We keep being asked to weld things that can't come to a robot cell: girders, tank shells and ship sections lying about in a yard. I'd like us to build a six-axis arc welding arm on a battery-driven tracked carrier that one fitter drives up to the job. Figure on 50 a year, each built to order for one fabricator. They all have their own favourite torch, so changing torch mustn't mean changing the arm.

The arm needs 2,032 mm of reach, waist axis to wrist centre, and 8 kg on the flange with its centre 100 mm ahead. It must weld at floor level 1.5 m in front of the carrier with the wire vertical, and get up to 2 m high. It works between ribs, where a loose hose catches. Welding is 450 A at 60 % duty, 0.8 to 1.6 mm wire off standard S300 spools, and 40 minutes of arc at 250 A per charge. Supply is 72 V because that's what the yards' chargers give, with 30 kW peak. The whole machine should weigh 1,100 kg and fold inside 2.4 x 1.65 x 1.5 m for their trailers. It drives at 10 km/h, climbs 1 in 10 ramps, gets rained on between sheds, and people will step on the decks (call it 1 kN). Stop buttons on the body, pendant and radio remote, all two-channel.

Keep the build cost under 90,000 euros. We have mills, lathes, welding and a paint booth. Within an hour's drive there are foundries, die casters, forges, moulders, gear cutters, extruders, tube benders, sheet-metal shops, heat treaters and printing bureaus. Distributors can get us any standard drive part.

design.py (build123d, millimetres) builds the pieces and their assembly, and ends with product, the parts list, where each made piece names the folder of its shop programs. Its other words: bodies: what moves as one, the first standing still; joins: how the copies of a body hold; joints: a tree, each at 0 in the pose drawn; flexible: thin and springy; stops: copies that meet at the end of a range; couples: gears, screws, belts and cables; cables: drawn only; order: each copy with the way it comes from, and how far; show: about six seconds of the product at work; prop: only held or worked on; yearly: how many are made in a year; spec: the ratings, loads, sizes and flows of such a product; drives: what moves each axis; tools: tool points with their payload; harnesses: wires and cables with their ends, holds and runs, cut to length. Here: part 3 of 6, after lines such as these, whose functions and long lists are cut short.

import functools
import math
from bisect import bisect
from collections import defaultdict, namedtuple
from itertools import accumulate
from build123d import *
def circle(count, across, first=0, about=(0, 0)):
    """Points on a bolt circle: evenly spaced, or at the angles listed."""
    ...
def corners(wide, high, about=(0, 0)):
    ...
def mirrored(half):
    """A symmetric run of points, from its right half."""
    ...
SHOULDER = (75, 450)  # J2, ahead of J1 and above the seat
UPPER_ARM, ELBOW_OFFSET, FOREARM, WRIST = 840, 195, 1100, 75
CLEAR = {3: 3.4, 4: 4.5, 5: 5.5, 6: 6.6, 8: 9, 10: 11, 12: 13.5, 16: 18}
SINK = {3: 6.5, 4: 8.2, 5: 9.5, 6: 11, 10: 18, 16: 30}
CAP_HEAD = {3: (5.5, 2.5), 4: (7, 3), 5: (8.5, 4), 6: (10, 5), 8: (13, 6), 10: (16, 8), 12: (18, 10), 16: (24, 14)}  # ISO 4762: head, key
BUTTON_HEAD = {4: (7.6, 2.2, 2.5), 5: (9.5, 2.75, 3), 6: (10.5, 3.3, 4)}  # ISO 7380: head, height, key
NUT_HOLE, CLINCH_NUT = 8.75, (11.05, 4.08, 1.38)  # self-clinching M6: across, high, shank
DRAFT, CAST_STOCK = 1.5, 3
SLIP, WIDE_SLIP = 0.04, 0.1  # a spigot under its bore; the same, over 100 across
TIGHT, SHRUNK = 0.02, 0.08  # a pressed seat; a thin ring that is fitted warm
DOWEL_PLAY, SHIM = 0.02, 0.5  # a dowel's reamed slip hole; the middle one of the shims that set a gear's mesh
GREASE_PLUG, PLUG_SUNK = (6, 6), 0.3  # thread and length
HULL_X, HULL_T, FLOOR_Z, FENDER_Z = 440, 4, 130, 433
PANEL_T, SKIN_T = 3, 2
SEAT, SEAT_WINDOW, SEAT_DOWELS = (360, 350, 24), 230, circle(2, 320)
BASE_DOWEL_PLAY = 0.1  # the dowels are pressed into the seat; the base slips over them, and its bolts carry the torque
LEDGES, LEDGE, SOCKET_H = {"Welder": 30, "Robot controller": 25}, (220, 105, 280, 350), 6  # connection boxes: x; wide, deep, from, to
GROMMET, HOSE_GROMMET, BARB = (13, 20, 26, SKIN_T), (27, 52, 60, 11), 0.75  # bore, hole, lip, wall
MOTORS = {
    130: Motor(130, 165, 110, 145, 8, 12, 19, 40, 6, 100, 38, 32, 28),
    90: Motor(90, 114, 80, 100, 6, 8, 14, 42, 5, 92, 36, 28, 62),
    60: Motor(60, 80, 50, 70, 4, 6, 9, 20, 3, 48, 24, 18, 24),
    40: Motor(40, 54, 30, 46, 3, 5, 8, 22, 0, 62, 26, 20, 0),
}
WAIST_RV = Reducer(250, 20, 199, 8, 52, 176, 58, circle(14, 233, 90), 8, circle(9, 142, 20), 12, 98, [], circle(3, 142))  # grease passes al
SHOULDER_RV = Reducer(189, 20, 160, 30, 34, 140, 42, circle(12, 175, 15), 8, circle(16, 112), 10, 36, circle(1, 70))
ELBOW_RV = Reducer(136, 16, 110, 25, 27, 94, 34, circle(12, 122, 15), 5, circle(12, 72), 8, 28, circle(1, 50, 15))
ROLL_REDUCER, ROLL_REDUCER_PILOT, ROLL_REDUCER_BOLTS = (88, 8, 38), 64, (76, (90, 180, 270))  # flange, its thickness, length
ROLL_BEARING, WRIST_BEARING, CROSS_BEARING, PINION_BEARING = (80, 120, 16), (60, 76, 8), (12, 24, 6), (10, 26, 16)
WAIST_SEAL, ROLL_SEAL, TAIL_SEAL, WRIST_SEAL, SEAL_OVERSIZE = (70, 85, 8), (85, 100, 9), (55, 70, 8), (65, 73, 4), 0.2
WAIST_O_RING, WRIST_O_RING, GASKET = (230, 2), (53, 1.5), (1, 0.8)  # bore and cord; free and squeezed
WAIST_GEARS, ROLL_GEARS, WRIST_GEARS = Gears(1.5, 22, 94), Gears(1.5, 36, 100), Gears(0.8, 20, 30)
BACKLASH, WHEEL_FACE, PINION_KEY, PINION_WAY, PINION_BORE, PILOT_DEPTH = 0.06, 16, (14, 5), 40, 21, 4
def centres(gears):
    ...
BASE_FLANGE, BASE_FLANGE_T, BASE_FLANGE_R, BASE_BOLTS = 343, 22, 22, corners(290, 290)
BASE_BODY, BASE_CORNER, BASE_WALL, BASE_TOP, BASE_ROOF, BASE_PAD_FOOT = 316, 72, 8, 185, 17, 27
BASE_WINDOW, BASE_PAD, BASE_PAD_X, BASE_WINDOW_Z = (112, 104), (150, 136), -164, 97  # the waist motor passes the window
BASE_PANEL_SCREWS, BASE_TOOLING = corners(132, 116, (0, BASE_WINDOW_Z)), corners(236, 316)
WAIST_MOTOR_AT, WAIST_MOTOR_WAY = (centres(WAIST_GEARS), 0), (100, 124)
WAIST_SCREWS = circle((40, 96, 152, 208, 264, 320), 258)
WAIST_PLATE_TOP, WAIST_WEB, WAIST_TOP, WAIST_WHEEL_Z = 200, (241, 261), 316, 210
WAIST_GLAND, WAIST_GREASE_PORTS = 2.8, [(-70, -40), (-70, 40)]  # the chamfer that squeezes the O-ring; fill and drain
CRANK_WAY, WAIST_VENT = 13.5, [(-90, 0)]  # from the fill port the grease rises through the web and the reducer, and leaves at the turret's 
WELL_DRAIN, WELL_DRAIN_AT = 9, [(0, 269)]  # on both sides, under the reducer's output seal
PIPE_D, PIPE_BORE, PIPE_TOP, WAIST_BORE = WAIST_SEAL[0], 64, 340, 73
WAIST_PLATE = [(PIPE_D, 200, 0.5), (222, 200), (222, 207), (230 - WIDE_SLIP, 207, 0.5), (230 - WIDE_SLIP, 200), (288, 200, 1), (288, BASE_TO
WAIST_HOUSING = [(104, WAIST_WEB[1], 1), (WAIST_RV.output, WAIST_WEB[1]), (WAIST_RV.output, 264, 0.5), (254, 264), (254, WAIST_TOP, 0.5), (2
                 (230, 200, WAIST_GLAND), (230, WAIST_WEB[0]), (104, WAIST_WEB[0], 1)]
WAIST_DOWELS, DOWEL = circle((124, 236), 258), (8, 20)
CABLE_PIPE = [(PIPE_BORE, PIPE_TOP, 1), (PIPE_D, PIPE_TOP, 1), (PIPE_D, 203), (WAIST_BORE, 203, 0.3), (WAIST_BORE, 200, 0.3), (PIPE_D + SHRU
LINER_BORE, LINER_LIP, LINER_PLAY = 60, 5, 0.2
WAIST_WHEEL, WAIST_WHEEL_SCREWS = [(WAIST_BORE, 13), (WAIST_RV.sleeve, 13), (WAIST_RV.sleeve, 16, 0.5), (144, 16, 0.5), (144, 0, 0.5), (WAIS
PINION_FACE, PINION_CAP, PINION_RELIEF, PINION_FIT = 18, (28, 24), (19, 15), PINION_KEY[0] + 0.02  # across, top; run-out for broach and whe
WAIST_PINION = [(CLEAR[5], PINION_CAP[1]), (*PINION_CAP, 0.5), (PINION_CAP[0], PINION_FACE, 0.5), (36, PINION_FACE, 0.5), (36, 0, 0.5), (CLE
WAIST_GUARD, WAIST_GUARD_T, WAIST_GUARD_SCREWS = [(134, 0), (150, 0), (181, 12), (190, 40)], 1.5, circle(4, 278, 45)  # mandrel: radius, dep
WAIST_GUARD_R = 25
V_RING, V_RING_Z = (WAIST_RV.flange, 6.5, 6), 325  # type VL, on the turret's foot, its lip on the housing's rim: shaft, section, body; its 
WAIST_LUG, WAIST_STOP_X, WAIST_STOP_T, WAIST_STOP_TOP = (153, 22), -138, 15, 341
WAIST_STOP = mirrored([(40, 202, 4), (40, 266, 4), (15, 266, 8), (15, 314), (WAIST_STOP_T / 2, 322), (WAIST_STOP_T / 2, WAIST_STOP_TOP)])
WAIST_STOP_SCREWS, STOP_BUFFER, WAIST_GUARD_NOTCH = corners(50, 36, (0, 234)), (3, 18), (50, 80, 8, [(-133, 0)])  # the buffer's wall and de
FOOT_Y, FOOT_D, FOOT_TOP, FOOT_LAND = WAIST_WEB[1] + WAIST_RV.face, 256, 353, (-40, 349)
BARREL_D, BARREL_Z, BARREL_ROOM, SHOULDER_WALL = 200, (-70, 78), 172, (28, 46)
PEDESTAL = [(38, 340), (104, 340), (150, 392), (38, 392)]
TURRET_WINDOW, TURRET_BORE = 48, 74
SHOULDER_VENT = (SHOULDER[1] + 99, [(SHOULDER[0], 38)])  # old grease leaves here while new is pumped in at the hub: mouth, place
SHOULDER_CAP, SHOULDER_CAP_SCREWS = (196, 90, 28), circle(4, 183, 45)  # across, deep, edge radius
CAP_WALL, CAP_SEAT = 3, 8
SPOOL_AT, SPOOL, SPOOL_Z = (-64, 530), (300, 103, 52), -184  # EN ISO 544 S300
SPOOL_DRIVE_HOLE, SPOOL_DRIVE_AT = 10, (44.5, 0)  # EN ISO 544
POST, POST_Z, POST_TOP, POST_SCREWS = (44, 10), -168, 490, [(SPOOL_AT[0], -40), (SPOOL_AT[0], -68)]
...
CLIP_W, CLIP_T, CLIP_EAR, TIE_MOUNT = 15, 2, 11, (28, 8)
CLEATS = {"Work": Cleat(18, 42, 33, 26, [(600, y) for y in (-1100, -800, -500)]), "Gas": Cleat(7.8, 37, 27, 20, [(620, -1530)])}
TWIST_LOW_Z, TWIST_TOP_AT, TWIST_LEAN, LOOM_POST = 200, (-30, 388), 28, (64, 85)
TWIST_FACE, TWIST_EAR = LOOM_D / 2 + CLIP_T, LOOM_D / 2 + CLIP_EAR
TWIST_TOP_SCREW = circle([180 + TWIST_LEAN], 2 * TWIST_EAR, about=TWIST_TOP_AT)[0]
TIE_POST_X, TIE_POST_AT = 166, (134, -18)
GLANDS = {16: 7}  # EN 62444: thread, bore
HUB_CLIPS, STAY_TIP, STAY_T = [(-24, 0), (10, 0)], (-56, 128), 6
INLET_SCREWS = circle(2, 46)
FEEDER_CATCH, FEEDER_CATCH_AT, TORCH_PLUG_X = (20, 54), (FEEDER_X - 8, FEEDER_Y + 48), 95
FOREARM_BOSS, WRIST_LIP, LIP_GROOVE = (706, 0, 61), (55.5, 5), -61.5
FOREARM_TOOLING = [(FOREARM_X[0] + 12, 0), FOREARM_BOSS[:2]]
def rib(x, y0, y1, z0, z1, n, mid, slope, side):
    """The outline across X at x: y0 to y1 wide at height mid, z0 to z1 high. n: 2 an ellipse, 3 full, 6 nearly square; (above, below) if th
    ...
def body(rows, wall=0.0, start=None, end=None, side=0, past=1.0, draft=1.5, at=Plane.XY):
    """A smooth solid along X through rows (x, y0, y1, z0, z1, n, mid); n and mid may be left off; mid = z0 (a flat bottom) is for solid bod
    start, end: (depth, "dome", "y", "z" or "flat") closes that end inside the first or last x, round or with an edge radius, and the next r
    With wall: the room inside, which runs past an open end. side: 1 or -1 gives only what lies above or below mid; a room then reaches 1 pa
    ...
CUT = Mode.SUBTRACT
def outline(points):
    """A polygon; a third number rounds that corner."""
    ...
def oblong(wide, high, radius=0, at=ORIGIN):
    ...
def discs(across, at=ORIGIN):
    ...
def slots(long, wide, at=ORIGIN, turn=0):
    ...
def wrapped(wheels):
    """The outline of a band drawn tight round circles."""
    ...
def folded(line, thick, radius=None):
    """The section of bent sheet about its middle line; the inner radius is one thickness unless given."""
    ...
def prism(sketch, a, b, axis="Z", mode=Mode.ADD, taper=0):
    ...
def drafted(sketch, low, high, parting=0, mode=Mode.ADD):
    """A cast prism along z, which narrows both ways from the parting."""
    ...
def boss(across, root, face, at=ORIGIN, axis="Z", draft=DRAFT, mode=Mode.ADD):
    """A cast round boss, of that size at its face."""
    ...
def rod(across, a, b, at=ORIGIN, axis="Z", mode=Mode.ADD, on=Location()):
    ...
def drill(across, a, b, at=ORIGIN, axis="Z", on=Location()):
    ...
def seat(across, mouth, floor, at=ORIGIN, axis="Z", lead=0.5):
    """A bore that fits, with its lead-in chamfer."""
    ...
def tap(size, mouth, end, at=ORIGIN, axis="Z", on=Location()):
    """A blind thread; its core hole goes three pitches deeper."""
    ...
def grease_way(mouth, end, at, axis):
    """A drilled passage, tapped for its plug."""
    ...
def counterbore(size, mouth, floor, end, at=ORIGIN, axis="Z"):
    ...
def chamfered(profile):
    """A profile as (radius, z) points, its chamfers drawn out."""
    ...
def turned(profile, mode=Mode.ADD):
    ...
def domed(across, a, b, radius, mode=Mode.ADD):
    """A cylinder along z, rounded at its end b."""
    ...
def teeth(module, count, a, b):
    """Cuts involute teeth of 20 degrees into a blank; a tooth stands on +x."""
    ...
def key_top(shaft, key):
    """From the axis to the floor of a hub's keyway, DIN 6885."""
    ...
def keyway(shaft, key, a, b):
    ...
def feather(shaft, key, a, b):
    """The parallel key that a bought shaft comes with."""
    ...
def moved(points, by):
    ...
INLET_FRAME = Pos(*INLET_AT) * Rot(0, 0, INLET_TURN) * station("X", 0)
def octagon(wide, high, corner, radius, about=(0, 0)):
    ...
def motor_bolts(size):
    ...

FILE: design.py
CENTRE_TUBE_END = FOOT_Y - WAIST_WHEEL_Z - WAIST_WHEEL[0][1]


def make_waist_centre_tube():
    with BuildPart() as tube:
        turned([(WAIST_BORE, CENTRE_TUBE_END), (WAIST_RV.sleeve - SLIP, CENTRE_TUBE_END, 0.5), (WAIST_RV.sleeve - SLIP, -6), (WAIST_BORE, -6)])
        drill(5, CENTRE_TUBE_END, CENTRE_TUBE_END - 14, WAIST_WHEEL_SCREWS)
    return tube.part


def make_roll_reducer_case():
    (flange, thick, long), motor = ROLL_REDUCER, MOTORS[60]
    with BuildPart() as case:
        turned([(40, 3), (ROLL_REDUCER_PILOT - SLIP, 3, 0.5), (ROLL_REDUCER_PILOT - SLIP, 0), (flange, 0), (flange, -thick), (62, -thick), (62, -long), (40, -long)])
        prism((oblong(motor.frame, motor.frame) & discs(motor.corner)) - discs(40), -long, 8 - long)
        drill(motor.pilot, -long, 4 - long)
        drill(motor.screw, -long, 8 - long, motor_bolts(60))
        drill(CLEAR[5], -thick, 0, circle(ROLL_REDUCER_BOLTS[1], ROLL_REDUCER_BOLTS[0]))
    return case.part


def make_roll_reducer_output():
    shoulder = ROLL_GEAR_X - ROLL_DRIVE_X
    end = shoulder + ROLL_PINION[0][1]
    with BuildPart() as output:
        turned([(0, end), (14, end, 0.5), (14, shoulder), (28, shoulder), (28, 4), (39.9, 4), (39.9, -14), (0, -14)])
        feather(*PINION_KEY, shoulder + 2, end - 1)
    return output.part


def make_roll_reducer_input():
    motor, face = MOTORS[60], -ROLL_REDUCER[2]
    with BuildPart() as cam:
        rod(39.9, face + 4.5, -14.2)
        drill(motor.shaft, face, face + motor.reach)
        keyway(motor.shaft, motor.key, face, face + motor.reach)
    return cam.part


PINION_END = SPUR_X - PINION_NUT[2] - 1 - PINION_BEARING_X - PINION_BEARING[2]


def make_hypoid_pinion():
    """Along the forearm; z = 0 at the collar that bears on its bearings."""
    head, tip, tail, (shaft, _, wide) = HYPOID_HEAD[0], HYPOID_HEAD[1] - PINION_BEARING_X - PINION_BEARING[2], PINION_NUT[0], PINION_BEARING
    with BuildPart() as pinion:
        turned([(0, tip), (head, tip, 1), (head, 3), (13.5, 3), (13.5, 0), (shaft, 0), (shaft, 0.5 - wide), (tail, 0.5 - wide), (tail, PINION_END, 0.5), (0, PINION_END)])
    return pinion.part


def make_shim(kind):
    bore, across = SHIMS[kind]
    return make_washer(bore + 0.1, across - 0.1, SHIM)


def make_bend_ring_gear():
    face = HYPOID_AT["bend"][1] + HYPOID_HEAD[0] / 2 + 0.2 - BEND_FACE_Z
    with BuildPart() as gear:
        turned([(RING_GEAR_BORE, -WRIST_BEARING_BACK, 0.3), (66, -WRIST_BEARING_BACK), (66, -31), (71, -31), (71, face, 0.5), (52, face), (52, -34.5), (RING_GEAR_BORE, -34.5)])
    return gear.part


def make_twist_ring_gear():
    face = HYPOID_AT["twist"][1] - HYPOID_HEAD[0] / 2 - 0.2 - BEND_FACE_Z
    with BuildPart() as gear:
        turned([(12, -34 - SHIM, 0.3), (16, -34 - SHIM), (16, -36), (21, -36), (21, face - 2), (52, face - 2), (52, face), (71, face, 0.5), (71, -62), (20, -62), (20, -57), (12, -57)])
        keyway(12, 4, -37, -57)
        keyway(12, 4, -34, -37)
    return gear.part


def make_bevel_pinion():
    """With its cross shaft, from the bend hub's face."""
    with BuildPart() as pinion:
        turned([(0, 12.5), (35, 12.5), (41.6, 7), (39, 5), (16, 5), (16, 2 + SHIM), (12, 2 + SHIM), (12, -56.5, 0.5), (0, -56.5)])
        drill(5, -56.5, -44)
        prism(oblong(4, 4, at=[(key_top(12, 4) - 2.2, 0)]), -54, -40, mode=CUT)
    return pinion.part


def make_cross_key():
    with BuildPart() as key:
        feather(12, 4, -54, -40)
    return key.part

def make_bevel_ring_gear():
    """From the tool flange's face; its lip closes the back of the wrist body."""
    with BuildPart() as gear:
        turned([(RING_GEAR_BORE, -WRIST_BEARING_BACK, 0.3), (66, -WRIST_BEARING_BACK), (66, -46), (71, -48), (71, -53.6), (59, -57.2), (55, -57.2), (55, LIP_GROOVE + 1), (WRIST_O_RING[0], LIP_GROOVE + 1),
                (WRIST_O_RING[0], LIP_GROOVE - 1), (55, LIP_GROOVE - 1), (55, -63.5), (50, -63.5, 0.5), (50, -41.5), (RING_GEAR_BORE, -41.5)])
    return gear.part


def make_bearing_ring(size, outer):
    bore, across, wide = size
    middle = (bore + across) / 2
    with BuildPart() as ring:
        turned([(middle + 0.05, wide), (across, wide, 0.3), (across, 0, 0.3), (middle + 0.05, 0)] if outer else [(bore, wide, 0.3), (middle - 0.05, wide), (middle - 0.05, 0), (bore, 0, 0.3)])
    return ring.part


def make_seal(size):
    shaft, across, wide = size[0], size[1] + SEAL_OVERSIZE, size[2]
    lip = (size[1] - shaft) / 4
    with BuildPart() as seal:
        turned([(shaft + lip / 2, wide), (across, wide), (across, 0, 0.3), (across - lip, 0), (across - lip, wide * 0.7), (shaft + 1.5 * lip, wide * 0.7), (shaft + lip, wide * 0.2), (shaft, wide * 0.2), (shaft, wide * 0.4)])
    return seal.part


def make_o_ring(size):
    bore, cord = size
    with BuildPart() as ring:
        Torus((bore + cord) / 2, cord / 2)
    return ring.part


def make_cap_screw(size, long):
    head, key = CAP_HEAD[size]
    with BuildPart() as screw:
        turned([(0, size), (head, size, size / 10), (head, 0), (size, 0), (size, -long, min(0.12 * size, 0.6)), (0, -long)])
        prism(outline(circle(6, key / math.cos(math.pi / 6))), 0.45 * size, size, mode=CUT)
    return screw.part


def make_grease_plug():
    size, long = GREASE_PLUG
    with BuildPart() as plug:
        turned([(0, 0), (size, 0, 0.4), (size, -long, 0.6), (0, -long)])
        prism(outline(circle(6, size / 2 / math.cos(math.pi / 6))), -long / 2, 0, mode=CUT)
    return plug.part


def make_button_screw(size, long):
    head, high, key = BUTTON_HEAD[size]
    with BuildPart() as screw:
        turned([(0, high), (0.48 * head, high), (0.88 * head, 0.45 * high), (head, 0.15 * high), (head, 0), (size, 0), (size, -long, min(0.12 * size, 0.6)), (0, -long)])
        prism(outline(circle(6, key / math.cos(math.pi / 6))), 0.4 * high, high, mode=CUT)
    return screw.part


def make_nut(size, flats, high):
    with BuildPart() as nut:
        prism(outline(circle(6, flats / math.cos(math.pi / 6), 30)) - discs(size), 0, high)
    return nut.part


def make_hex_screw(size, long):
    with BuildPart() as screw:
        prism(outline(circle(6, 1.5 * size / math.cos(math.pi / 6))), 0, 0.625 * size)
        turned([(0, 0), (size, 0), (size, -long, 0.6), (0, -long)])
    return screw.part


def make_clinch_nut():
    """Pressed into the sheet from below; z = 0 on the sheet's underside."""
    across, high, shank = CLINCH_NUT
    with BuildPart() as nut:
        turned([(6, shank), (NUT_HOLE + SHRUNK, shank, 0.2), (NUT_HOLE + SHRUNK, 0), (across, 0), (across, -high, 0.3), (6, -high)])
    return nut.part


def make_washer(bore, across, thick):
    with BuildPart() as washer:
        prism(discs(across) - discs(bore), 0, thick)
    return washer.part


def clip_eye(bore):
    """The middle of a P-clip's loop; its screw stands on the origin and the cable runs along y."""
    return bore / 2 + CLIP_EAR, bore / 2 + CLIP_T


def make_clip(bore):
    x = clip_eye(bore)[0]
    with BuildPart() as clip:
        prism(discs(bore + 2 * CLIP_T, [clip_eye(bore)]) + oblong(x + 8, CLIP_T, at=[((x - 8) / 2, CLIP_T / 2)]) - discs(bore, [clip_eye(bore)]), -CLIP_W / 2, CLIP_W / 2, "Y")
        drill(CLEAR[6], 0, CLIP_T)
    return clip.part


def make_cleat(kind):
    """Both halves, closed; the cable runs along y."""
    c = CLEATS[kind]
    with BuildPart() as cleat:
        prism(oblong(c.long, 30, 4), 0, c.high)
        drill(c.bore, -15, 15, [(0, c.high / 2)], "Y")
        drill(CLEAR[6], 0, c.high, circle(2, c.screws))
    return cleat.part


def plain_turned(profile):
    with BuildPart() as piece:
        turned(profile)
    return piece.part


# ---------------------------------------------------------------- base and waist
@functools.cache
def base_outside():
    with BuildPart() as base:
        drafted(oblong(BASE_FLANGE, BASE_FLANGE, BASE_FLANGE_R), 0, BASE_FLANGE_T + 2)
        drafted(octagon(BASE_BODY, BASE_BODY, BASE_CORNER, 40), 0, BASE_TOP)
        fillet(base.edges().group_by(Axis.Z)[-1], 7)
        drafted(oblong(24, BASE_PAD[0] + 8, 6, [(BASE_PAD_X + 6, 0)]), 0, BASE_WINDOW_Z + BASE_PAD[1] / 2 + 2)
    return base.part


@functools.cache
def base_room():
    """Open below; the roof has one oblong opening for cable pipe and motor."""
    with BuildPart() as room:
        drafted(octagon(BASE_BODY - 2 * BASE_WALL, BASE_BODY - 2 * BASE_WALL, BASE_CORNER - 5, 32), -10, BASE_TOP - BASE_ROOF - 2, -10)
        fillet(room.edges().group_by(Axis.Z)[-1], 5)
        drafted(oblong(WAIST_MOTOR_WAY[0] + 120, WAIST_MOTOR_WAY[1], 26, [(WAIST_MOTOR_AT[0] - 60, 0)]), 150, BASE_TOP + 10, 150)
    return room.part


def base_window():
    return oblong(*BASE_WINDOW, 12, [(0, BASE_WINDOW_Z)])


def make_base():
    outside, room = base_outside(), base_room()
    with BuildPart() as base:
        add(outside)
        add(room, mode=CUT)
        counterbore(16, BASE_FLANGE_T + 2, BASE_FLANGE_T, 0, BASE_BOLTS)
        counterbore(10, BASE_TOP - BASE_ROOF - 6, BASE_TOP - BASE_ROOF, BASE_TOP, WAIST_SCREWS)
        drill(CLEAR[8], BASE_FLANGE_T + 2, 0, BASE_TOOLING)
        drill(DOWEL[0], BASE_TOP, BASE_TOP - DOWEL[1] / 2, WAIST_DOWELS)
        drill(DOWEL[0] + BASE_DOWEL_PLAY, 0, DOWEL[1] / 2 + 2, [p[::-1] for p in SEAT_DOWELS])
        prism(oblong(BASE_FLANGE, BASE_TOP, at=[(0, BASE_TOP / 2 + BASE_PAD_FOOT)]), BASE_PAD_X, BASE_PAD_X - 20, "X", CUT)  # the panel's face
        prism(base_window(), BASE_PAD_X, BASE_PAD_X + 25, "X", CUT)
        tap(5, BASE_PAD_X, BASE_PAD_X + 9, BASE_PANEL_SCREWS, "X")
    return base.part


def make_base_panel():
    with BuildPart() as panel:
        prism(oblong(*BASE_PAD, 8, [(0, BASE_WINDOW_Z)]), -PANEL_T, 0, "X")
        drill(CLEAR[5], -PANEL_T, 0, BASE_PANEL_SCREWS, "X")
    return panel.part


def make_gland_nut(thread):
    return make_nut(thread, thread + 5, 6)


def make_gland(thread):
    bore, hexagon = GLANDS[thread], make_gland_nut(thread)
    with BuildPart() as gland:
        turned([(bore, 24, 1), (thread + 2, 24, 4), (thread + 2, 0), (thread, 0), (thread, -12), (bore, -12, 1)])
        add(hexagon)
    return gland.part


def make_waist_plate():
    motor = MOTORS[90]
    with BuildPart() as plate:
        turned(WAIST_PLATE)
        seat(motor.pilot, BASE_TOP, BASE_TOP + PILOT_DEPTH, [WAIST_MOTOR_AT])
        drill(PINION_WAY, BASE_TOP, WAIST_PLATE_TOP, [WAIST_MOTOR_AT])
        tap(motor.screw, BASE_TOP, BASE_TOP + 10, moved(motor_bolts(90), WAIST_MOTOR_AT))
        drill(CLEAR[10], BASE_TOP, WAIST_PLATE_TOP, WAIST_SCREWS)
        drill(DOWEL[0] + 0.1, BASE_TOP, WAIST_PLATE_TOP, WAIST_DOWELS)
        drill(GREASE_PORT, BASE_TOP, WAIST_PLATE_TOP, WAIST_GREASE_PORTS)
    return plate.part


def waist_stop_flat():
    return oblong(90, WAIST_TOP - WAIST_PLATE_TOP, at=[(0, (WAIST_TOP + WAIST_PLATE_TOP) / 2)])


def make_waist_housing():
    with BuildPart() as housing:
        turned(WAIST_HOUSING)
        drill(CLEAR[WAIST_RV.out_screw], *WAIST_WEB, WAIST_RV.out_bolts)
        tap(10, WAIST_PLATE_TOP, WAIST_PLATE_TOP + 21, WAIST_SCREWS)
        drill(CRANK_WAY, *WAIST_WEB, WAIST_RV.cranks)
        tap(4, WAIST_TOP, WAIST_TOP - 10, WAIST_GUARD_SCREWS)
        drill(WELL_DRAIN, -BASE_BODY / 2, BASE_BODY / 2, WELL_DRAIN_AT, "Y")
        prism(waist_stop_flat(), WAIST_STOP_X, WAIST_STOP_X - WAIST_STOP_T, "X", CUT)
        tap(10, WAIST_STOP_X, WAIST_STOP_X + 17, WAIST_STOP_SCREWS, "X")
    return housing.part


def make_waist_stop():
    with BuildPart() as stop:
        prism(outline(WAIST_STOP), -WAIST_STOP_T, 0, "X")
        drill(CLEAR[10], -WAIST_STOP_T, 0, WAIST_STOP_SCREWS, "X")
    return stop.part


def make_stop_buffer():
    wall, deep = STOP_BUFFER
    with BuildPart() as cap:
        prism(oblong(WAIST_STOP_T + 2 * wall, WAIST_STOP_T + 2 * wall, wall), -deep, wall)
        prism(oblong(WAIST_STOP_T - 0.4, WAIST_STOP_T - 0.4), -deep, 0, mode=CUT)
    return cap.part


def make_v_ring():
    """As fitted; z = 0 on its back."""
    (shaft, section, wide), lip = V_RING, WAIST_TOP - V_RING_Z - 0.2
    outer = shaft + 2 * section
    return plain_turned([(shaft - SEAL_OVERSIZE, 0), (outer, 0), (outer, 1 - wide), (shaft + 4, 1 - wide), (outer + 2, lip + 0.8), (outer + 1, lip), (shaft - SEAL_OVERSIZE, -wide)])


def make_cable_pipe():
    return plain_turned(CABLE_PIPE)


def make_pipe_liner():
    """The loom twists in it, held clear of its round lip."""
    inner, outer, lip, top, low = LINER_BORE / 2, (PIPE_BORE - LINER_PLAY) / 2, (PIPE_D - LINER_PLAY) / 2, PIPE_TOP + LINER_LIP, BASE_TOP - 4
    with BuildPart() as liner:
        revolve(Plane.XZ * outline([(inner, low, 1.5), (outer, low), (outer, PIPE_TOP), (lip, PIPE_TOP), (lip, top), (inner, top, 4)]), Axis.Z)
    return liner.part


def make_waist_wheel():
    with BuildPart() as wheel:
        turned(WAIST_WHEEL)
        teeth(WAIST_GEARS.module, WAIST_GEARS.wheel, 0, WHEEL_FACE)
        drill(CLEAR[5], 0, WHEEL_FACE, WAIST_WHEEL_SCREWS)
    return wheel.part


def keyed_pinion(profile, gears):
    with BuildPart() as pinion:
        turned(profile)
        teeth(gears.module, gears.pinion, 0, profile[0][1])
        keyway(*PINION_KEY, 0, profile[0][1])
    return pinion.part


def make_waist_pinion():
    """It slides onto the motor's keyed shaft, and a screw clamps its cap on the shaft's end, which spares the motor's bearings a press."""
    with BuildPart() as pinion:
        turned(WAIST_PINION)
        seat(PINION_FIT, 0, PINION_FACE)
        drill(*PINION_RELIEF, PINION_FACE)
        teeth(WAIST_GEARS.module, WAIST_GEARS.pinion, 0, PINION_FACE)
        keyway(*PINION_KEY, 0, PINION_FACE)
    return pinion.part


def make_waist_guard():
    """A spun spatter skirt, drawn as it lies on the mandrel."""
    with BuildPart() as guard:
        revolve(Plane.XZ * folded(WAIST_GUARD, WAIST_GUARD_T, WAIST_GUARD_R), Axis.Z)
        drill(CLEAR[4], -WAIST_GUARD_T, WAIST_GUARD_T, WAIST_GUARD_SCREWS)
        prism(oblong(*WAIST_GUARD_NOTCH), -WAIST_GUARD_T, WAIST_GUARD[2][1], mode=CUT)
    return guard.part


# ---------------------------------------------------------------- turret
def turret_foot(bottom, across):
    with BuildPart() as foot:
        drafted(oblong(2 * across, FOOT_TOP - bottom, at=[(0, (FOOT_TOP + bottom) / 2)]), -across, across)
        rod(across, bottom - 1, FOOT_TOP + 1, axis="Y", mode=Mode.INTERSECT)
    return foot.part


def barrel(across, ends, at):
    """A joint's barrel, widest at the parting."""
    lean = 2 * math.tan(math.radians(DRAFT))
    revolve(Pos(*at) * (Plane.XZ * outline(chamfered([(0, ends[1]), (across - lean * ends[1], ends[1]), (across, 0), (across + lean * ends[0], ends[0]), (0, ends[0])]))), Axis((*at, 0), (0, 0, 1)))


def turret_outside(stock=0):
    foot, (tip, wide), under = turret_foot(FOOT_Y - 6, FOOT_D), WAIST_LUG, V_RING_Z - CAST_STOCK
    with BuildPart() as turret:
        add(foot)
        barrel(BARREL_D, (BARREL_Z[0] - stock, BARREL_Z[1] + stock), SHOULDER)
        drafted(outline(PEDESTAL), BARREL_Z[0] + 8, BARREL_Z[1] - 8)
        drafted(outline([(FOOT_D / 2 - 30, under), (tip, under), (tip, PEDESTAL[2][1]), (FOOT_D / 2 - 30, PEDESTAL[2][1])]), -wide / 2, wide / 2)
    return turret.part


def shoulder_motor_seat():
    return oblong(MOTORS[130].frame + 6, MOTORS[130].frame + 6, 26, [SHOULDER])


def make_turret():
    outside, motor = turret_outside(), MOTORS[130]
    with BuildPart() as turret:
        add(outside)
        drill(BARREL_ROOM, BARREL_Z[0], SHOULDER_WALL[0] - CAST_STOCK, [SHOULDER])
        prism(shoulder_motor_seat(), SHOULDER_WALL[0] - CAST_STOCK, SHOULDER_WALL[0], mode=CUT)
        drill(TURRET_WINDOW, -BARREL_D / 2, SHOULDER[0], [(SHOULDER[1], 0)], "X")
        # waist face
        drill(FOOT_D + 2, FOOT_Y - 10, FOOT_Y, axis="Y")
        prism(discs(2 * WAIST_LUG[0] + 10) - discs(V_RING[0]), FOOT_Y, V_RING_Z, "Y", CUT)  # the V-ring's seat and the lug's underside
        seat(WAIST_RV.pilot, FOOT_Y, FOOT_Y + WAIST_RV.back + 1, axis="Y")
        seat(WAIST_SEAL[1], FOOT_Y + WAIST_RV.back + 1, FOOT_Y + WAIST_RV.back + 1 + WAIST_SEAL[2], axis="Y")
        drill(TURRET_BORE, FOOT_Y, FOOT_TOP + 1, axis="Y")
        tap(WAIST_RV.screw, FOOT_Y, FOOT_Y + 17, WAIST_RV.bolts, "Y")
        # land for the spool post, the loom's brackets and the waist's grease outlet
        prism(oblong(100, FOOT_D, at=[(FOOT_LAND[0] - 50, 0)]), FOOT_LAND[1], FOOT_TOP + 1, "Y", CUT)
        tap(8, FOOT_LAND[1], FOOT_LAND[1] - 12, POST_SCREWS, "Y")
        tap(6, FOOT_LAND[1], FOOT_LAND[1] - 12, LOOM_BRACKET_SCREWS + TWIST_BRACKET_SCREWS, "Y")
        grease_way(FOOT_LAND[1], FOOT_Y, WAIST_VENT, "Y")
        # shoulder faces
        seat(SHOULDER_RV.pilot, BARREL_Z[1], SHOULDER_WALL[1], [SHOULDER])
        drill(motor.pilot, *SHOULDER_WALL, [SHOULDER])
        tap(SHOULDER_RV.screw, BARREL_Z[1], BARREL_Z[1] - 17, moved(SHOULDER_RV.bolts, SHOULDER))
        drill(motor.screw, *SHOULDER_WALL, moved(motor_bolts(130), SHOULDER))
        grease_way(SHOULDER_VENT[0], SHOULDER[1], SHOULDER_VENT[1], "Y")
        tap(4, BARREL_Z[0], BARREL_Z[0] + 10, moved(SHOULDER_CAP_SCREWS, SHOULDER))
    return turret.part


def motor_cap(size, screws):
    across, deep, edge = size
    with BuildPart() as cap:
        domed(across, 0, deep, edge)
        domed(across - 2 * CAP_WALL, 0, deep - CAP_WALL, edge - CAP_WALL, CUT)
        for x, y in screws:
            prism(wrapped([((x * k, y * k), SINK[4] / 2 + CAP_WALL) for k in (1, 1.2)]), 0, deep)
        domed(across, 0, deep, edge, Mode.INTERSECT)
        counterbore(4, deep, CAP_SEAT, 0, screws)
    return cap.part


def make_shoulder_cap():
    return motor_cap(SHOULDER_CAP, SHOULDER_CAP_SCREWS)


def make_spool_post():
    (wide, thick), y = POST, FOOT_LAND[1] + POST[1] / 2
    with BuildPart() as post:
        prism(folded([(y, POST_SCREWS[0][1] + 14), (y, POST_Z - thick / 2), (POST_TOP, POST_Z - thick / 2)], thick, 15), SPOOL_AT[0] - wide / 2, SPOOL_AT[0] + wide / 2, "X")
        drill(CLEAR[8], y - thick, y + thick, POST_SCREWS, "Y")
    return post.part


GUIDE_SCREWS, SPINDLE_SCREWS = circle(2, 24, GUIDE_TURN + 90, GUIDE_AT), [(x, -y) for x, y in SPOOL_SCREWS]


def make_spool_plate():
    with BuildPart() as plate:
        prism(outline(SPOOL_PLATE), 0, SPOOL_PLATE_T)
        drill(CLEAR[8], 0, SPOOL_PLATE_T)
        drill(CLEAR[6], 0, SPOOL_PLATE_T, SPOOL_SCREWS + GUIDE_SCREWS)
    return plate.part


def make_spool_spindle():
    with BuildPart() as spindle:
        turned(SPOOL_SPINDLE)
        drill(8, 0, 18)
        drill(6, 0, 9, SPINDLE_SCREWS)
    return spindle.part


def make_spool_hub():
    """It turns on the spindle against its own spring brake, and drives the spool by a pin; z = 0 on the spool's face."""
    back, end = SPOOL_Z - POST_Z + SPOOL_SPINDLE[2][1] + 0.1, SPOOL[1] + SPOOL_NUT[1]
    with BuildPart() as hub:
        turned([(0, end), (SPOOL_THREAD[0], end, 1), (SPOOL_THREAD[0], SPOOL[1] - 6), (SPOOL_HUB_D, SPOOL[1] - 6), (SPOOL_HUB_D, 0), (104, 0), (104, back), (0, back)])
        drill(SPOOL_SPINDLE[1][0] + 0.1, back, back + SPOOL_SPINDLE[0][1] - SPOOL_SPINDLE[2][1])
        rod(SPOOL_DRIVE_HOLE - 0.5, 0, 16, [SPOOL_DRIVE_AT])
    return hub.part


def make_spool_nut():
    across, high = SPOOL_NUT
    with BuildPart() as nut:
        prism(discs(across) - discs(SPOOL_THREAD[0]), 0, high)
        drill(16, 3, high, circle(8, across + 4))  # finger grips
    return nut.part


def make_spool():
    across, wide, bore = SPOOL
    with BuildPart() as spool:
        turned([(bore, wide), (90, wide), (94, wide - 3), (across - 44, wide - 3), (across - 40, wide), (across, wide, 1), (across, wide - 6), (200, wide - 6),
                (200, 6), (across, 6), (across, 0, 1), (across - 40, 0), (across - 44, 3), (94, 3), (90, 0), (bore, 0)])
        windows = discs(across - 44) - discs(206) - [Rot(0, 0, 60 * k) * oblong(across, 8) for k in range(3)]
        prism(windows, 0, wide, mode=CUT)
        drill(SPOOL_DRIVE_HOLE, 0, 25, [SPOOL_DRIVE_AT])
    return spool.part


def make_wire_coil():
    with BuildPart() as coil:
        prism(discs(SPOOL[0] - 26) - discs(200), 6, SPOOL[1] - 6)
    return coil.part


def make_wire_guide():
    """The wire conduit's quick coupling on its foot, with a flared inlet; the wire runs along x."""
    y, z = GUIDE_BORE_AT
    with BuildPart() as guide:
        prism(outline([(19, 0), (19, -12, 3), (y + 8, z - 9, 3), (y - 9, z - 9, 3), (y - 9, z + 6, 3), (-19, -12, 3), (-19, 0)]), -10, 10, "X")
        rod(14, 0, 60, [GUIDE_BORE_AT], "X")
        rod(22, 60, 125, [GUIDE_BORE_AT], "X")
        boss(14, -30, -10, [GUIDE_BORE_AT], "X", 18)
        boss(3, -30, -8, [GUIDE_BORE_AT], "X", 24, CUT)
        drill(3, -10, 125, [GUIDE_BORE_AT], "X")
        drill(6, 0, -10, circle(2, 24, 90))
    return guide.part


def make_loom_bracket():
    y, top = LOOM_BRACKET[0][1], LOOM_BRACKET[-1][1]
    with BuildPart() as bracket:
        prism(folded(LOOM_BRACKET, LOOM_BRACKET_T), *LOOM_BRACKET_Z)
        drill(CLEAR[6], y - LOOM_BRACKET_T, y + LOOM_BRACKET_T, LOOM_BRACKET_SCREWS, "Y")
        drill(6, top - LOOM_BRACKET_T, top + LOOM_BRACKET_T, [LOOM_CLIP_AT], "Y")
    return bracket.part


def make_twist_bracket():
    thick = LOOM_BRACKET_T
    y, z = FOOT_LAND[1] + thick / 2, TWIST_FACE + thick / 2
    with BuildPart() as bracket:
        prism(folded([(y, -18), (y, z), (TWIST_TOP_AT[1] + 4, z)], thick), *TWIST_BRACKET_X, "X")
        drill(CLEAR[6], y - thick, y + thick, TWIST_BRACKET_SCREWS, "Y")
        drill(6, z - thick, z + thick, [TWIST_TOP_SCREW])
    return bracket.part


def make_loom_post():
    wide, high = LOOM_POST
    with BuildPart() as post:
        prism(outline(mirrored([(wide / 2, 0), (wide / 2, high, 8)])), 0, LOOM_BRACKET_T, "X")
        drill(6, 0, LOOM_BRACKET_T, [(-TWIST_EAR / 2, TWIST_LOW_Z - FLOOR_Z)], "X")
    return post.part


# ---------------------------------------------------------------- upper arm
def parted(rows, parting=0):
    return [(*row, parting) for row in rows]


def between(solid, ends):
    """What lies of a solid between two planes across x."""
    return solid & Solid.make_box(ends[1] - ends[0], 2000, 2000, Plane((ends[0], -1000, -1000)))


def arm_outside(stock=0):
    skin = body(parted(ARM_ROWS, ARM_PARTING), start=(-ARM_ROWS[0][0], "z"), end=(ARM_ROWS[-1][0] - UPPER_ARM, "z"))
    with BuildPart() as arm:
        add(skin)
        for hub in (SHOULDER_HUB, ELBOW_HUB):
            boss(hub.boss - stock / 4, ARM_PARTING, hub.outer + stock, [(hub.x, 0)], draft=7)
            boss(hub.reducer.output + 14 - stock / 4, ARM_PARTING, hub.inner - stock, [(hub.x, 0)], draft=7)
        for x, y, face in ARM_CORE_HOLES:
            boss(CORE_HOLE_D + 14 - stock / 4, ARM_PARTING, face - stock, [(x, y)], draft=7)
        for x, face in ARM_CLIP_PADS:
            rod(24, face - 25, face, [(x, ARM_PARTING)], "Y")
        boss(26 - stock / 4, ARM_PARTING, ARM_FACE_PAD[2] + stock, [ARM_FACE_PAD[:2]], draft=7)
    return arm.part


def arm_room():
    return between(body(parted(ARM_ROWS[1:-1], ARM_PARTING), ARM_WALL), ARM_HOLLOW)


def make_upper_arm():
    outside, room = arm_outside(), arm_room()
    with BuildPart() as arm:
        add(outside)
        add(room, mode=CUT)
        for hub, case_face in ARM_HUBS:
            at = (hub.x, 0)
            seat(hub.reducer.output, hub.inner, case_face + hub.reducer.face, [at])
            drill(GREASE_ROOM[0], hub.inner, case_face + hub.reducer.face + GREASE_ROOM[1], [at])
            drill(GREASE_PORT, hub.web, hub.inner, [at])
            drill(hub.pocket, hub.outer, hub.web, [at])
            drill(hub.cover + COVER_PLAY, hub.outer, hub.outer - PANEL_T, [at])
            drill(CLEAR[hub.reducer.out_screw], hub.web, hub.inner, moved(hub.reducer.out_bolts, at))
            drill(DOWEL[0], hub.inner, case_face + hub.reducer.face + HUB_DOWEL_DEPTH, moved(hub.reducer.dowels, at))
            tap(4, hub.outer - PANEL_T, hub.outer - PANEL_T - 9, moved(hub.screws, at))
        for x, y, face in ARM_CORE_HOLES:
            drill(CORE_HOLE_D, face, ARM_PARTING, [(x, y)])
        for x, face in ARM_CLIP_PADS:
            drill(6, face, face - 25, [(x, ARM_PARTING)], "Y")
        drill(6, ARM_FACE_PAD[2], ARM_FACE_PAD[2] - 25, [ARM_FACE_PAD[:2]])
    return arm.part


def make_shoulder_cover():
    with BuildPart() as cover:
        rod(SHOULDER_HUB.cover, -PANEL_T, 0)
        drill(CLEAR[4], -PANEL_T, 0, SHOULDER_HUB.screws)
    return cover.part


def make_elbow_cover():
    with BuildPart() as cover:
        rod(ELBOW_HUB.cover, -PANEL_T, 0)
        drill(CLEAR[4], -PANEL_T, 0, ELBOW_HUB.screws)
        drill(NUT_HOLE, -PANEL_T, 0, HUB_CLIPS)
    return cover.part


def make_loom_stay():
    with BuildPart() as stay:
        prism(wrapped([(at, 11) for at in HUB_CLIPS]) + wrapped([(HUB_CLIPS[0], 15), (STAY_TIP, 11)]), 0, STAY_T)
        drill(CLEAR[6], 0, STAY_T, HUB_CLIPS)
        drill(CLEAR[8], 0, STAY_T, ELBOW_HUB.screws[1:2])  # clears a cover screw
        drill(6, 0, STAY_T, [STAY_TIP])
    return stay.part


def make_core_plug():
    ribs = [p for z in (-1.5, -4) for p in ((CORE_HOLE_D, z), (CORE_HOLE_D + 0.8, z), (CORE_HOLE_D, z - 2))]
    with BuildPart() as plug:
        turned([(0, 2), (CORE_HOLE_D + 6, 2, 1), (CORE_HOLE_D + 6, 0), (CORE_HOLE_D, 0), *ribs, (CORE_HOLE_D, -8, 1), (CORE_HOLE_D - 4, -8), (CORE_HOLE_D - 4, 0), (0, 0)])
    return plug.part


# ---------------------------------------------------------------- elbow and roll axis
def gear_lid_outline(play=0, about=ROLL_AT):
    """Round gear and pinion, with three ears for its screws."""
    gear, drive = (about, (GEAR_LID[0] + play) / 2), (*circle([ROLL_DRIVE_TURN], 2 * centres(ROLL_GEARS), about=about), (GEAR_LID[1] + play) / 2)
    first, second, third = ((at, (GEAR_LID_EAR[1] + play) / 2) for at in circle(GEAR_LID_EARS, GEAR_LID_EAR[0], about=about))
    return wrapped([first, gear, second, gear, drive, third, gear])


def service_pad():
    return slots(56, 22, [SERVICE_PAD_AT], SERVICE_PAD_TURN)


def feeder_pad():
    return oblong(62, 78, at=[(36, 0)])


def top_pad():
    return oblong(TOP_PAD[0] + 8, TOP_PAD[1] + 24, at=[(TOP_PAD_AT[0], 10 - TOP_PAD[1] / 2)])


def lid_pad(lid, stock):
    (x, y, face), (long, wide) = lid.at, lid.size
    drafted(oblong(long + 4, wide + 4, 12, [(x, y)]), face - stock, face + 22, face + 22)


def lid_window(lid, stock=0):
    return oblong(lid.window[0] - 2 * stock, lid.window[1] - 2 * stock, 10, [lid.at[:2]])


def lid_opening(lid):
    face = lid.at[2]
    prism(lid_window(lid), face, face + LID_DEPTH, mode=CUT)
    tap(4, face, face + 7, moved(lid.screws, lid.at))

def elbow_outside(stock=0):
    neck, drum = body(parted(NECK_ROWS)), body(parted(DRUM_ROWS))
    with BuildPart() as housing:
        add(drum)
        add(neck)
        barrel(ELBOW_BARREL_D, (ELBOW_Z[0] - stock, ELBOW_Z[1] + stock), (0, 0))
        drafted(oblong(60, 30, 3, [(36, FEEDER_PAD_Y - 12)]), -38, 38)
        drafted(Pos(*INLET_AT) * Rot(0, 0, INLET_TURN) * oblong(24, INLET[0] + 6, 3, [(-9, 0)]), -INLET[1] / 2 - 3, INLET[1] / 2 + 3)
        drafted(service_pad(), 40, SERVICE_PAD_Z + stock, 40)
        drafted(oblong(TOP_PAD[0] + 4, 24, 3, [(TOP_PAD_AT[0], TOP_PAD_AT[1] - 8)]), -TOP_PAD[1], 20)
        drafted(oblong(*ELBOW_TONGUE), ELBOW_Z[0] - stock, -40, -40)
        lid_pad(DRUM_LID, stock)
    return housing.part


def elbow_room(stock=0):
    """The gear room and the cable way through the neck, round the elbow reducer's boss and the gear lid's seat."""
    neck, drum = between(body(parted(NECK_ROWS), ELBOW_SKIN), (30, 222)), between(body(parted(DRUM_ROWS), ELBOW_SKIN), DRUM_ROOM_X)
    with BuildPart() as room:
        add(drum)
        add(neck)
        drill(ELBOW_BARREL_D - 4, ELBOW_WALL[0] - CAST_STOCK, ELBOW_Z[1])
        prism(gear_lid_outline(12), GEAR_LID_X - CAST_STOCK, DRUM_X[1], "X", CUT)
        rod(ROLL_GEAR_ROOM[0], *DRUM_ROOM_X, [ROLL_AT], "X")
        rod(ROLL_GEAR_ROOM[1], DRUM_ROOM_X[0], DRUM_ROOM_X[1] - 2, [ROLL_DRIVE_AT], "X")
        prism(gear_lid_outline(MOUTH_PLAY), DRUM_X[0] - 10, GEAR_LID_X - CAST_STOCK, "X")
        rod(ELBOW_ROOM, ELBOW_Z[0] - 10, ELBOW_WALL[0] - stock)
    return room.part


def make_elbow_housing():
    outside, room, motor = elbow_outside(), elbow_room(), MOTORS[90]
    with BuildPart() as housing:
        add(outside)
        add(room, mode=CUT)
        # elbow faces
        seat(ELBOW_RV.pilot, ELBOW_Z[1], ELBOW_WALL[1])
        drill(motor.pilot, *ELBOW_WALL)
        tap(ELBOW_RV.screw, ELBOW_Z[1], ELBOW_Z[1] - 11, ELBOW_RV.bolts)
        drill(motor.screw, *ELBOW_WALL, motor_bolts(90))
        grease_way(ELBOW_VENT[0], 0, ELBOW_VENT[1], "X")
        prism(oblong(*ELBOW_NOTCH), ELBOW_Z[0], ELBOW_Z[0] + LID_DEPTH, mode=CUT)
        tap(4, ELBOW_Z[0], ELBOW_Z[0] + 10, [*ELBOW_CAP_SCREWS, ELBOW_TONGUE_SCREW])
        # roll faces
        seat(ROLL_BEARING[1], DRUM_X[1], ROLL_BEARING_X, [ROLL_AT], "X")
        drill(ROLL_SHOULDER_D, ROLL_BEARING_X, ROLL_GEAR_X, [ROLL_AT], "X")
        tap(5, DRUM_X[1], DRUM_X[1] - 12, moved(ROLL_RETAINER_SCREWS, ROLL_AT), "X")
        prism(gear_lid_outline(), GEAR_LID_X - CAST_STOCK - 1, GEAR_LID_X, "X", CUT)
        tap(5, GEAR_LID_X, GEAR_LID_X + 13, ROLL_DRIVE_SCREWS, "X")
        tap(4, GEAR_LID_X, GEAR_LID_X + 12, moved(GEAR_LID_SCREWS, ROLL_AT), "X")
        tap(4, DRUM_X[0], DRUM_X[0] + 8, ROLL_COVER_SCREWS, "X")
        grease_way(DRUM_X[1], ROLL_GEAR_X, ROLL_GREASE_PORTS, "X")
        lid_opening(DRUM_LID)
        # feeder pad, service pads and cable inlet
        prism(top_pad(), TOP_PAD_AT[1], TOP_PAD_AT[1] + 5, "Y", CUT)
        tap(5, TOP_PAD_AT[1], TOP_PAD_AT[1] - 7, [(TOP_PAD_AT[0], z) for z in TOP_PAD_HOLES], "Y")
        prism(feeder_pad(), FEEDER_PAD_Y, FEEDER_PAD_Y + 5, "Y", CUT)
        tap(6, FEEDER_PAD_Y, FEEDER_PAD_Y - 11.5, FEEDER_PAD_SCREWS, "Y")
        tap(6, SERVICE_PAD_Z, SERVICE_PAD_Z - 7, circle(2, 26, SERVICE_PAD_TURN, SERVICE_PAD_AT))
        extrude(INLET_FRAME * oblong(INLET[0] + 10, INLET[1] + 10), 5, mode=CUT)
        drill(INLET_WAY, 0, -24, on=INLET_FRAME)
        tap(4, 0, -8, INLET_SCREWS, on=INLET_FRAME)
    return housing.part


def make_elbow_cap():
    dome = motor_cap(ELBOW_CAP, ELBOW_CAP_SCREWS)
    with BuildPart() as cap:
        add(dome)
        prism(oblong(*ELBOW_TONGUE) - discs(ELBOW_CAP[0] - CAP_WALL), 0, CAP_SEAT)
        drill(CLEAR[4], 0, CAP_SEAT, [ELBOW_TONGUE_SCREW])
    return cap.part


def make_roll_cover():
    """It closes the motor room, guides the torch cable and hoods the roll motor's tail."""
    x, y0, y1, z0, z1, full = DRUM_ROWS[0]
    back, tail = x - ROLL_COVER_T, x - 50
    with BuildPart() as cover:
        extrude(Face(rib(x, y0 + 3, y1 - 3, z0 + 3, z1 - 3, full, 0, 0, 0)), ROLL_COVER_T, dir=(-1, 0, 0))
        boss(66, back, tail, [ROLL_DRIVE_AT], "X", 6)
        fillet(cover.edges().group_by(Axis.X)[0], 5)
        boss(60, x, tail + CAP_WALL, [ROLL_DRIVE_AT], "X", 6, CUT)
        boss(64, back, x - HOSE_GROMMET[3], [ROLL_AT], "X", 30)
        seat(HOSE_GROMMET[1], x - HOSE_GROMMET[3], x, [ROLL_AT], "X", 1)
        drill(CLEAR[4], back, x, ROLL_COVER_SCREWS, "X")
        prism(oblong(16, 10, 2, [TIE_POST_AT]), x, TIE_POST_X, "X")  # a post with an eye for a cable tie
        prism(oblong(9, 12, at=[TIE_POST_AT]), TIE_POST_X - 6.5, TIE_POST_X - 2.5, "X", CUT)
    return cover.part


def make_lid(lid):
    with BuildPart() as plate:
        prism(oblong(*lid.size, 10), 0, PANEL_T)
        drill(CLEAR[4], 0, PANEL_T, lid.screws)
    return plate.part


def make_roll_retainer():
    front = ROLL_RETAINER[0][1]
    with BuildPart() as retainer:
        turned(ROLL_RETAINER)
        counterbore(5, front, front - 6, DRUM_X[1], ROLL_RETAINER_SCREWS)
    return retainer.part


def make_roll_spindle():
    back, flange = TAIL_X[1], ROLL_SPINDLE[4][1]
    with BuildPart() as spindle:
        turned(ROLL_SPINDLE)
        counterbore(6, flange, flange + 6.5, FOREARM_X[0], FOREARM_SCREWS)
        tap(5, back, back + 13, ROLL_GEAR_SCREWS)
    return spindle.part


def spring_pockets(level, way):
    """Each gear holds half of each spring, and bears on one of its ends."""
    (wide, deep), free = SCISSOR_POCKET, SCISSOR_SPRING[2]
    reliefs = slots(wide + deep, deep, circle(2, free - deep, 90))  # for the cutter's radius
    pocket = Pos(SCISSOR_CIRCLE / 2, way * (free - SCISSOR_FITTED) / 2) * (oblong(wide, free) + reliefs).face()
    return Sketch([Rot(0, 0, turn) * pocket for turn in SCISSOR_SPRINGS]), level, level + way * deep


def make_roll_gear():
    with BuildPart() as gear:
        turned(ROLL_GEAR)
        teeth(ROLL_GEARS.module, ROLL_GEARS.wheel, 0, ROLL_FACE)
        prism(*spring_pockets(ROLL_FACE, -1), mode=CUT)
        drill(SCISSOR_PIN_HOLE, 0, ROLL_FACE, SCISSOR_PINS)
        drill(CLEAR[5], ROLL_GEAR_RECESS, ROLL_GEAR[0][1], ROLL_GEAR_SCREWS)
    return gear.part


def make_scissor_gear():
    with BuildPart() as gear:
        turned(SCISSOR_GEAR)
        teeth(ROLL_GEARS.module, ROLL_GEARS.wheel, 0, SCISSOR_FACE)
        prism(*spring_pockets(0, 1), mode=CUT)
        drill(SCISSOR_PIN_HOLE, 0, SCISSOR_FACE, SCISSOR_PINS)
    return gear.part


def make_scissor_spring():
    """As fitted, its ends ground."""
    wire, across, _, turns = SCISSOR_SPRING
    with BuildPart() as spring:
        with BuildLine():
            coil = Helix(SCISSOR_FITTED / (turns + 1), SCISSOR_FITTED, (across - wire) / 2, (0, 0, -SCISSOR_FITTED / 2))
        sweep(Plane(coil @ 0, z_dir=coil % 0) * discs(wire), coil, is_frenet=True)
        Box(2 * across, 2 * across, SCISSOR_FITTED, mode=Mode.INTERSECT)
    return spring.part


def make_gear_lid():
    """It closes J4's grease room, centred in a milled recess, and carries the roll drive and the seal on the spindle's tail."""
    (across, back), centred = GEAR_LID_BOSS, (-ROLL_AT[0], -ROLL_AT[1])
    with BuildPart() as lid:
        prism(gear_lid_outline(-SLIP, (0, 0)), ROLL_DRIVE_X, GEAR_LID_X)
        rod(across, back, ROLL_DRIVE_X)
        seat(TAIL_SEAL[1], back, back + TAIL_SEAL[2])
        drill(GEAR_LID_BORE, back, GEAR_LID_X)
        seat(ROLL_REDUCER_PILOT, ROLL_DRIVE_X, GEAR_LID_X, moved([ROLL_DRIVE_AT], centred))
        drill(CLEAR[5], ROLL_DRIVE_X, GEAR_LID_X, moved(ROLL_DRIVE_SCREWS, centred))
        drill(CLEAR[4], ROLL_DRIVE_X, GEAR_LID_X, GEAR_LID_SCREWS)
        drill(GREASE_PLUG[0], ROLL_DRIVE_X, GEAR_LID_X, SCISSOR_PINS)
    return lid.part


def make_cable_funnel():
    """The cables bend over its round lip, clear of the spindle's turning end."""
    (across, back), bore, mouth = GEAR_LID_BOSS, (TAIL_BORE - 1) / 2, TAIL_X[0] - 6
    collar = (across + LINER_PLAY) / 2
    with BuildPart() as funnel:
        revolve(Plane.XZ * outline([(bore, mouth, 4), (collar + 2, mouth, 2), (collar + 2, ROLL_DRIVE_X), (collar, ROLL_DRIVE_X), (collar, back), (GEAR_LID_BORE / 2, back),
                                    (GEAR_LID_BORE / 2, TAIL_X[0] - 1), (bore, TAIL_X[0] - 1)]), Axis.Z)
    return funnel.part


def make_roll_pinion():
    return keyed_pinion(ROLL_PINION, ROLL_GEARS)


def make_feeder_bracket():
    thick, (rear, front) = FEEDER_BRACKET_T, FEEDER_BRACKET_X
    y, z, low = FEEDER_Y - thick / 2, (FEEDER_BRACKET_W - thick) / 2, FEEDER_Y - FEEDER_BRACKET_H
    with BuildPart() as bracket:
        prism(folded([(low, -z), (y, -z), (y, z), (low, z)], thick), rear, -72, "X")
        prism(outline([(rear, low + 24), (rear + 75, low), (rear, low)]), -FEEDER_BRACKET_W, FEEDER_BRACKET_W, mode=CUT)
        prism(outline([(-72, -48), (front, -38, 8), (front, 38, 8), (-72, 48)]), FEEDER_PAD_Y, FEEDER_Y, "Y")
        drill(CLEAR[6], FEEDER_PAD_Y, FEEDER_Y, FEEDER_PAD_SCREWS + FEEDER_SCREWS, "Y")
        drill(6, 0, FEEDER_BRACKET_W, [FEEDER_CLIP_AT])
        prism(oblong(*FEEDER_WELL), FEEDER_PAD_Y, FEEDER_Y, "Y", CUT)
    return bracket.part


def make_feeder():
    """A four-roll wire drive on its insulating foot, with the torch's connector ahead and the wire inlet behind."""
    (long, high), (left, right) = FEEDER, FEEDER_Z
    floor = FEEDER_Y + FEEDER_BASE_H
    with BuildPart() as feeder:
        prism(oblong(long - 4, high - 4, 8, [(FEEDER_X, floor + high / 2)]), left, right - FEEDER_DOOR_T)
        prism(oblong(long, right - left - 12, 6, [(FEEDER_X, (left + right) / 2)]), FEEDER_Y, floor, "Y")
        prism(oblong(long - 30, 100, at=[(FEEDER_X, 0)]), floor, floor + 4, "Y")
        boss(34, FEEDER_X + long / 2 - 2, TORCH_PLUG_X, [ROLL_AT], "X", 2)
        for x in (FEEDER_X - long / 4, FEEDER_X + long / 4):  # the door's hinges
            top, seam = floor + high, right - FEEDER_DOOR_T
            prism(oblong(5, 16, at=[(top + 0.5, seam - 8)]) + oblong(3, 12, at=[(top + 1.5, seam + 6)]) + discs(6, [(top + 3.5, seam)]), x - 13, x + 13, "X")
        prism(oblong(*FEEDER_WELL), FEEDER_Y, FEEDER_SOCKET_Y + SOCKET_H, "Y", CUT)
        for at, across in FEEDER_SOCKETS.values():
            rod(across, FEEDER_SOCKET_Y + SOCKET_H, FEEDER_SOCKET_Y, [at], "Y")
        rod(18, FEEDER_CONTROL[0] - SOCKET_H, FEEDER_CONTROL[0], [FEEDER_CONTROL[1:]], "X")
        drill(6, FEEDER_Y, FEEDER_Y + 13, FEEDER_SCREWS, "Y")
    return feeder.part


def make_feeder_door():
    (long, high), (left, right) = FEEDER, FEEDER_Z
    with BuildPart() as door:
        prism(oblong(long, high, 10, [(FEEDER_X, FEEDER_Y + FEEDER_BASE_H + high / 2)]), right - FEEDER_DOOR_T, right)
        fillet(door.edges().group_by(Axis.Z)[-1], 6)
        prism(oblong(*FEEDER_CATCH, 2, [FEEDER_CATCH_AT]), right - 5, right, mode=CUT)
    return door.part


def make_feeder_catch():
    with BuildPart() as catch:
        prism(oblong(*FEEDER_CATCH, 2, [FEEDER_CATCH_AT]), FEEDER_Z[1] - 5, FEEDER_Z[1] + 1)
    return catch.part


def make_feeder_inlet():
    """The wire conduit's quick coupling."""
    rear = FEEDER_X - FEEDER[0] / 2 + 2
    with BuildPart() as inlet:
        rod(12, rear, rear - 32, [ROLL_AT], "X")
        prism(outline(circle(6, 20, about=ROLL_AT)), rear, rear - 7, "X")
        rod(16, rear - 20, rear - 30, [ROLL_AT], "X")
    return inlet.part


def make_elbow_socket():
    with BuildPart() as socket:
        prism(oblong(*INLET, 4), 0, 4)
        rod(INLET_WAY - 1, -6, 10)
        drill(CLEAR[4], 0, 4, INLET_SCREWS)
    return socket.part


def make_elbow_plug():
    """An angled hood; its cable leaves to the robot's right."""
    with BuildPart() as plug:
        domed(36, 4, 44, 8)
        rod(26, 0, 42, [(0, 28)], "Y")
        drill(INLET_WAY - 1, 4, 10)
    return plug.part


# ---------------------------------------------------------------- forearm and wrist
def forearm_outside(stock=0):
    skin = body(parted(FOREARM_ROWS))
    with BuildPart() as forearm:
        add(skin)
        lid_pad(FOREARM_LID, stock)
        boss(18, 40, FOREARM_BOSS[2], [FOREARM_BOSS[:2]], draft=7)
    return forearm.part


def forearm_room():
    hollow = between(body(parted(FOREARM_ROWS), FOREARM_WALL), FOREARM_ROOM_X)
    with BuildPart() as room:
        add(hollow)
        for start, stock in ((PARTITION_X, 0), (SLOT_X - 10, 2)):  # the wall between torch cable and motors, with stock where the slot is milled
            prism(oblong(FOREARM - start, 200, at=[((start + FOREARM) / 2, 0)]), SLOT_Z + stock, SLOT_Z - FOREARM_WALL, mode=CUT)
    return room.part


def cable_slot():
    return outline([(SLOT_X, 90), (SLOT_X, SLOT_Y, 12), (FOREARM_X[1] + 30, SLOT_Y - 12), (FOREARM_X[1] + 30, 90)])


def motor_plate_outline(play=0):
    first, *others = [(at, MOTOR_PLATE_R + play / 2) for at in corners(MOTOR_PLATE[0] - 2 * MOTOR_PLATE_R, MOTOR_PLATE[1] - 2 * MOTOR_PLATE_R, (0, MOTOR_PLATE_Z))]
    bulge = (HYPOID_AT["twist"], SPUR_ROOM_R + MOTOR_PLATE_LAND + play / 2)
    return wrapped([first, bulge, *others])


def make_forearm():
    outside, room = forearm_outside(), forearm_room()
    with BuildPart() as forearm:
        add(outside)
        add(room, mode=CUT)
        prism(cable_slot(), SLOT_Z, 70, mode=CUT)
        seat(FOREARM_PILOT, FOREARM_X[0], FOREARM_ROOM_X[0] + 1, axis="X")
        tap(6, FOREARM_X[0], FOREARM_X[0] + 13, FOREARM_SCREWS, "X")
        prism(motor_plate_outline(MOTOR_PLATE_PLAY), FOREARM_X[1], FOREARM_ROOM_X[1] - 1, "X", CUT)
        drill(FLANGE_DOWEL[0], FOREARM_X[1], FOREARM_X[1] - FLANGE_DOWEL[1] / 2 - 1.5, WRIST_DOWELS, "X")
        tap(5, FOREARM_X[1], FOREARM_X[1] - 9.5, WRIST_SCREWS, "X")
        lid_opening(FOREARM_LID)
        drill(GREASE_PLUG[0], SLOT_Z, SLOT_Z - FOREARM_WALL, SLOT_PLUGS)
        drill(6, FOREARM_BOSS[2], 40, [FOREARM_BOSS[:2]])
        for (x, y), top in zip(FOREARM_TOOLING, (60, 0)):  # drains, by which it is screwed down for milling
            drill(CLEAR[6], top, FOREARM_LID.at[2], [(x, y)])
    return forearm.part


def wrist_outline(start):
    half = WRIST_CASE_D / 2
    return discs(WRIST_CASE_D, [(FOREARM, 0)]) + outline([(start, -half), (FOREARM, -half), (FOREARM, half), (start, half)])


def wrist_foot():
    return oblong(*WRIST_FOOT, 16, [(0, WRIST_FOOT_Z)])


def spur_room(joint):
    return wrapped([(HYPOID_AT[joint], SPUR_ROOM_R), (WRIST_MOTOR_AT[joint], WRIST_PINION[1][0] / 2 + 1.2)])
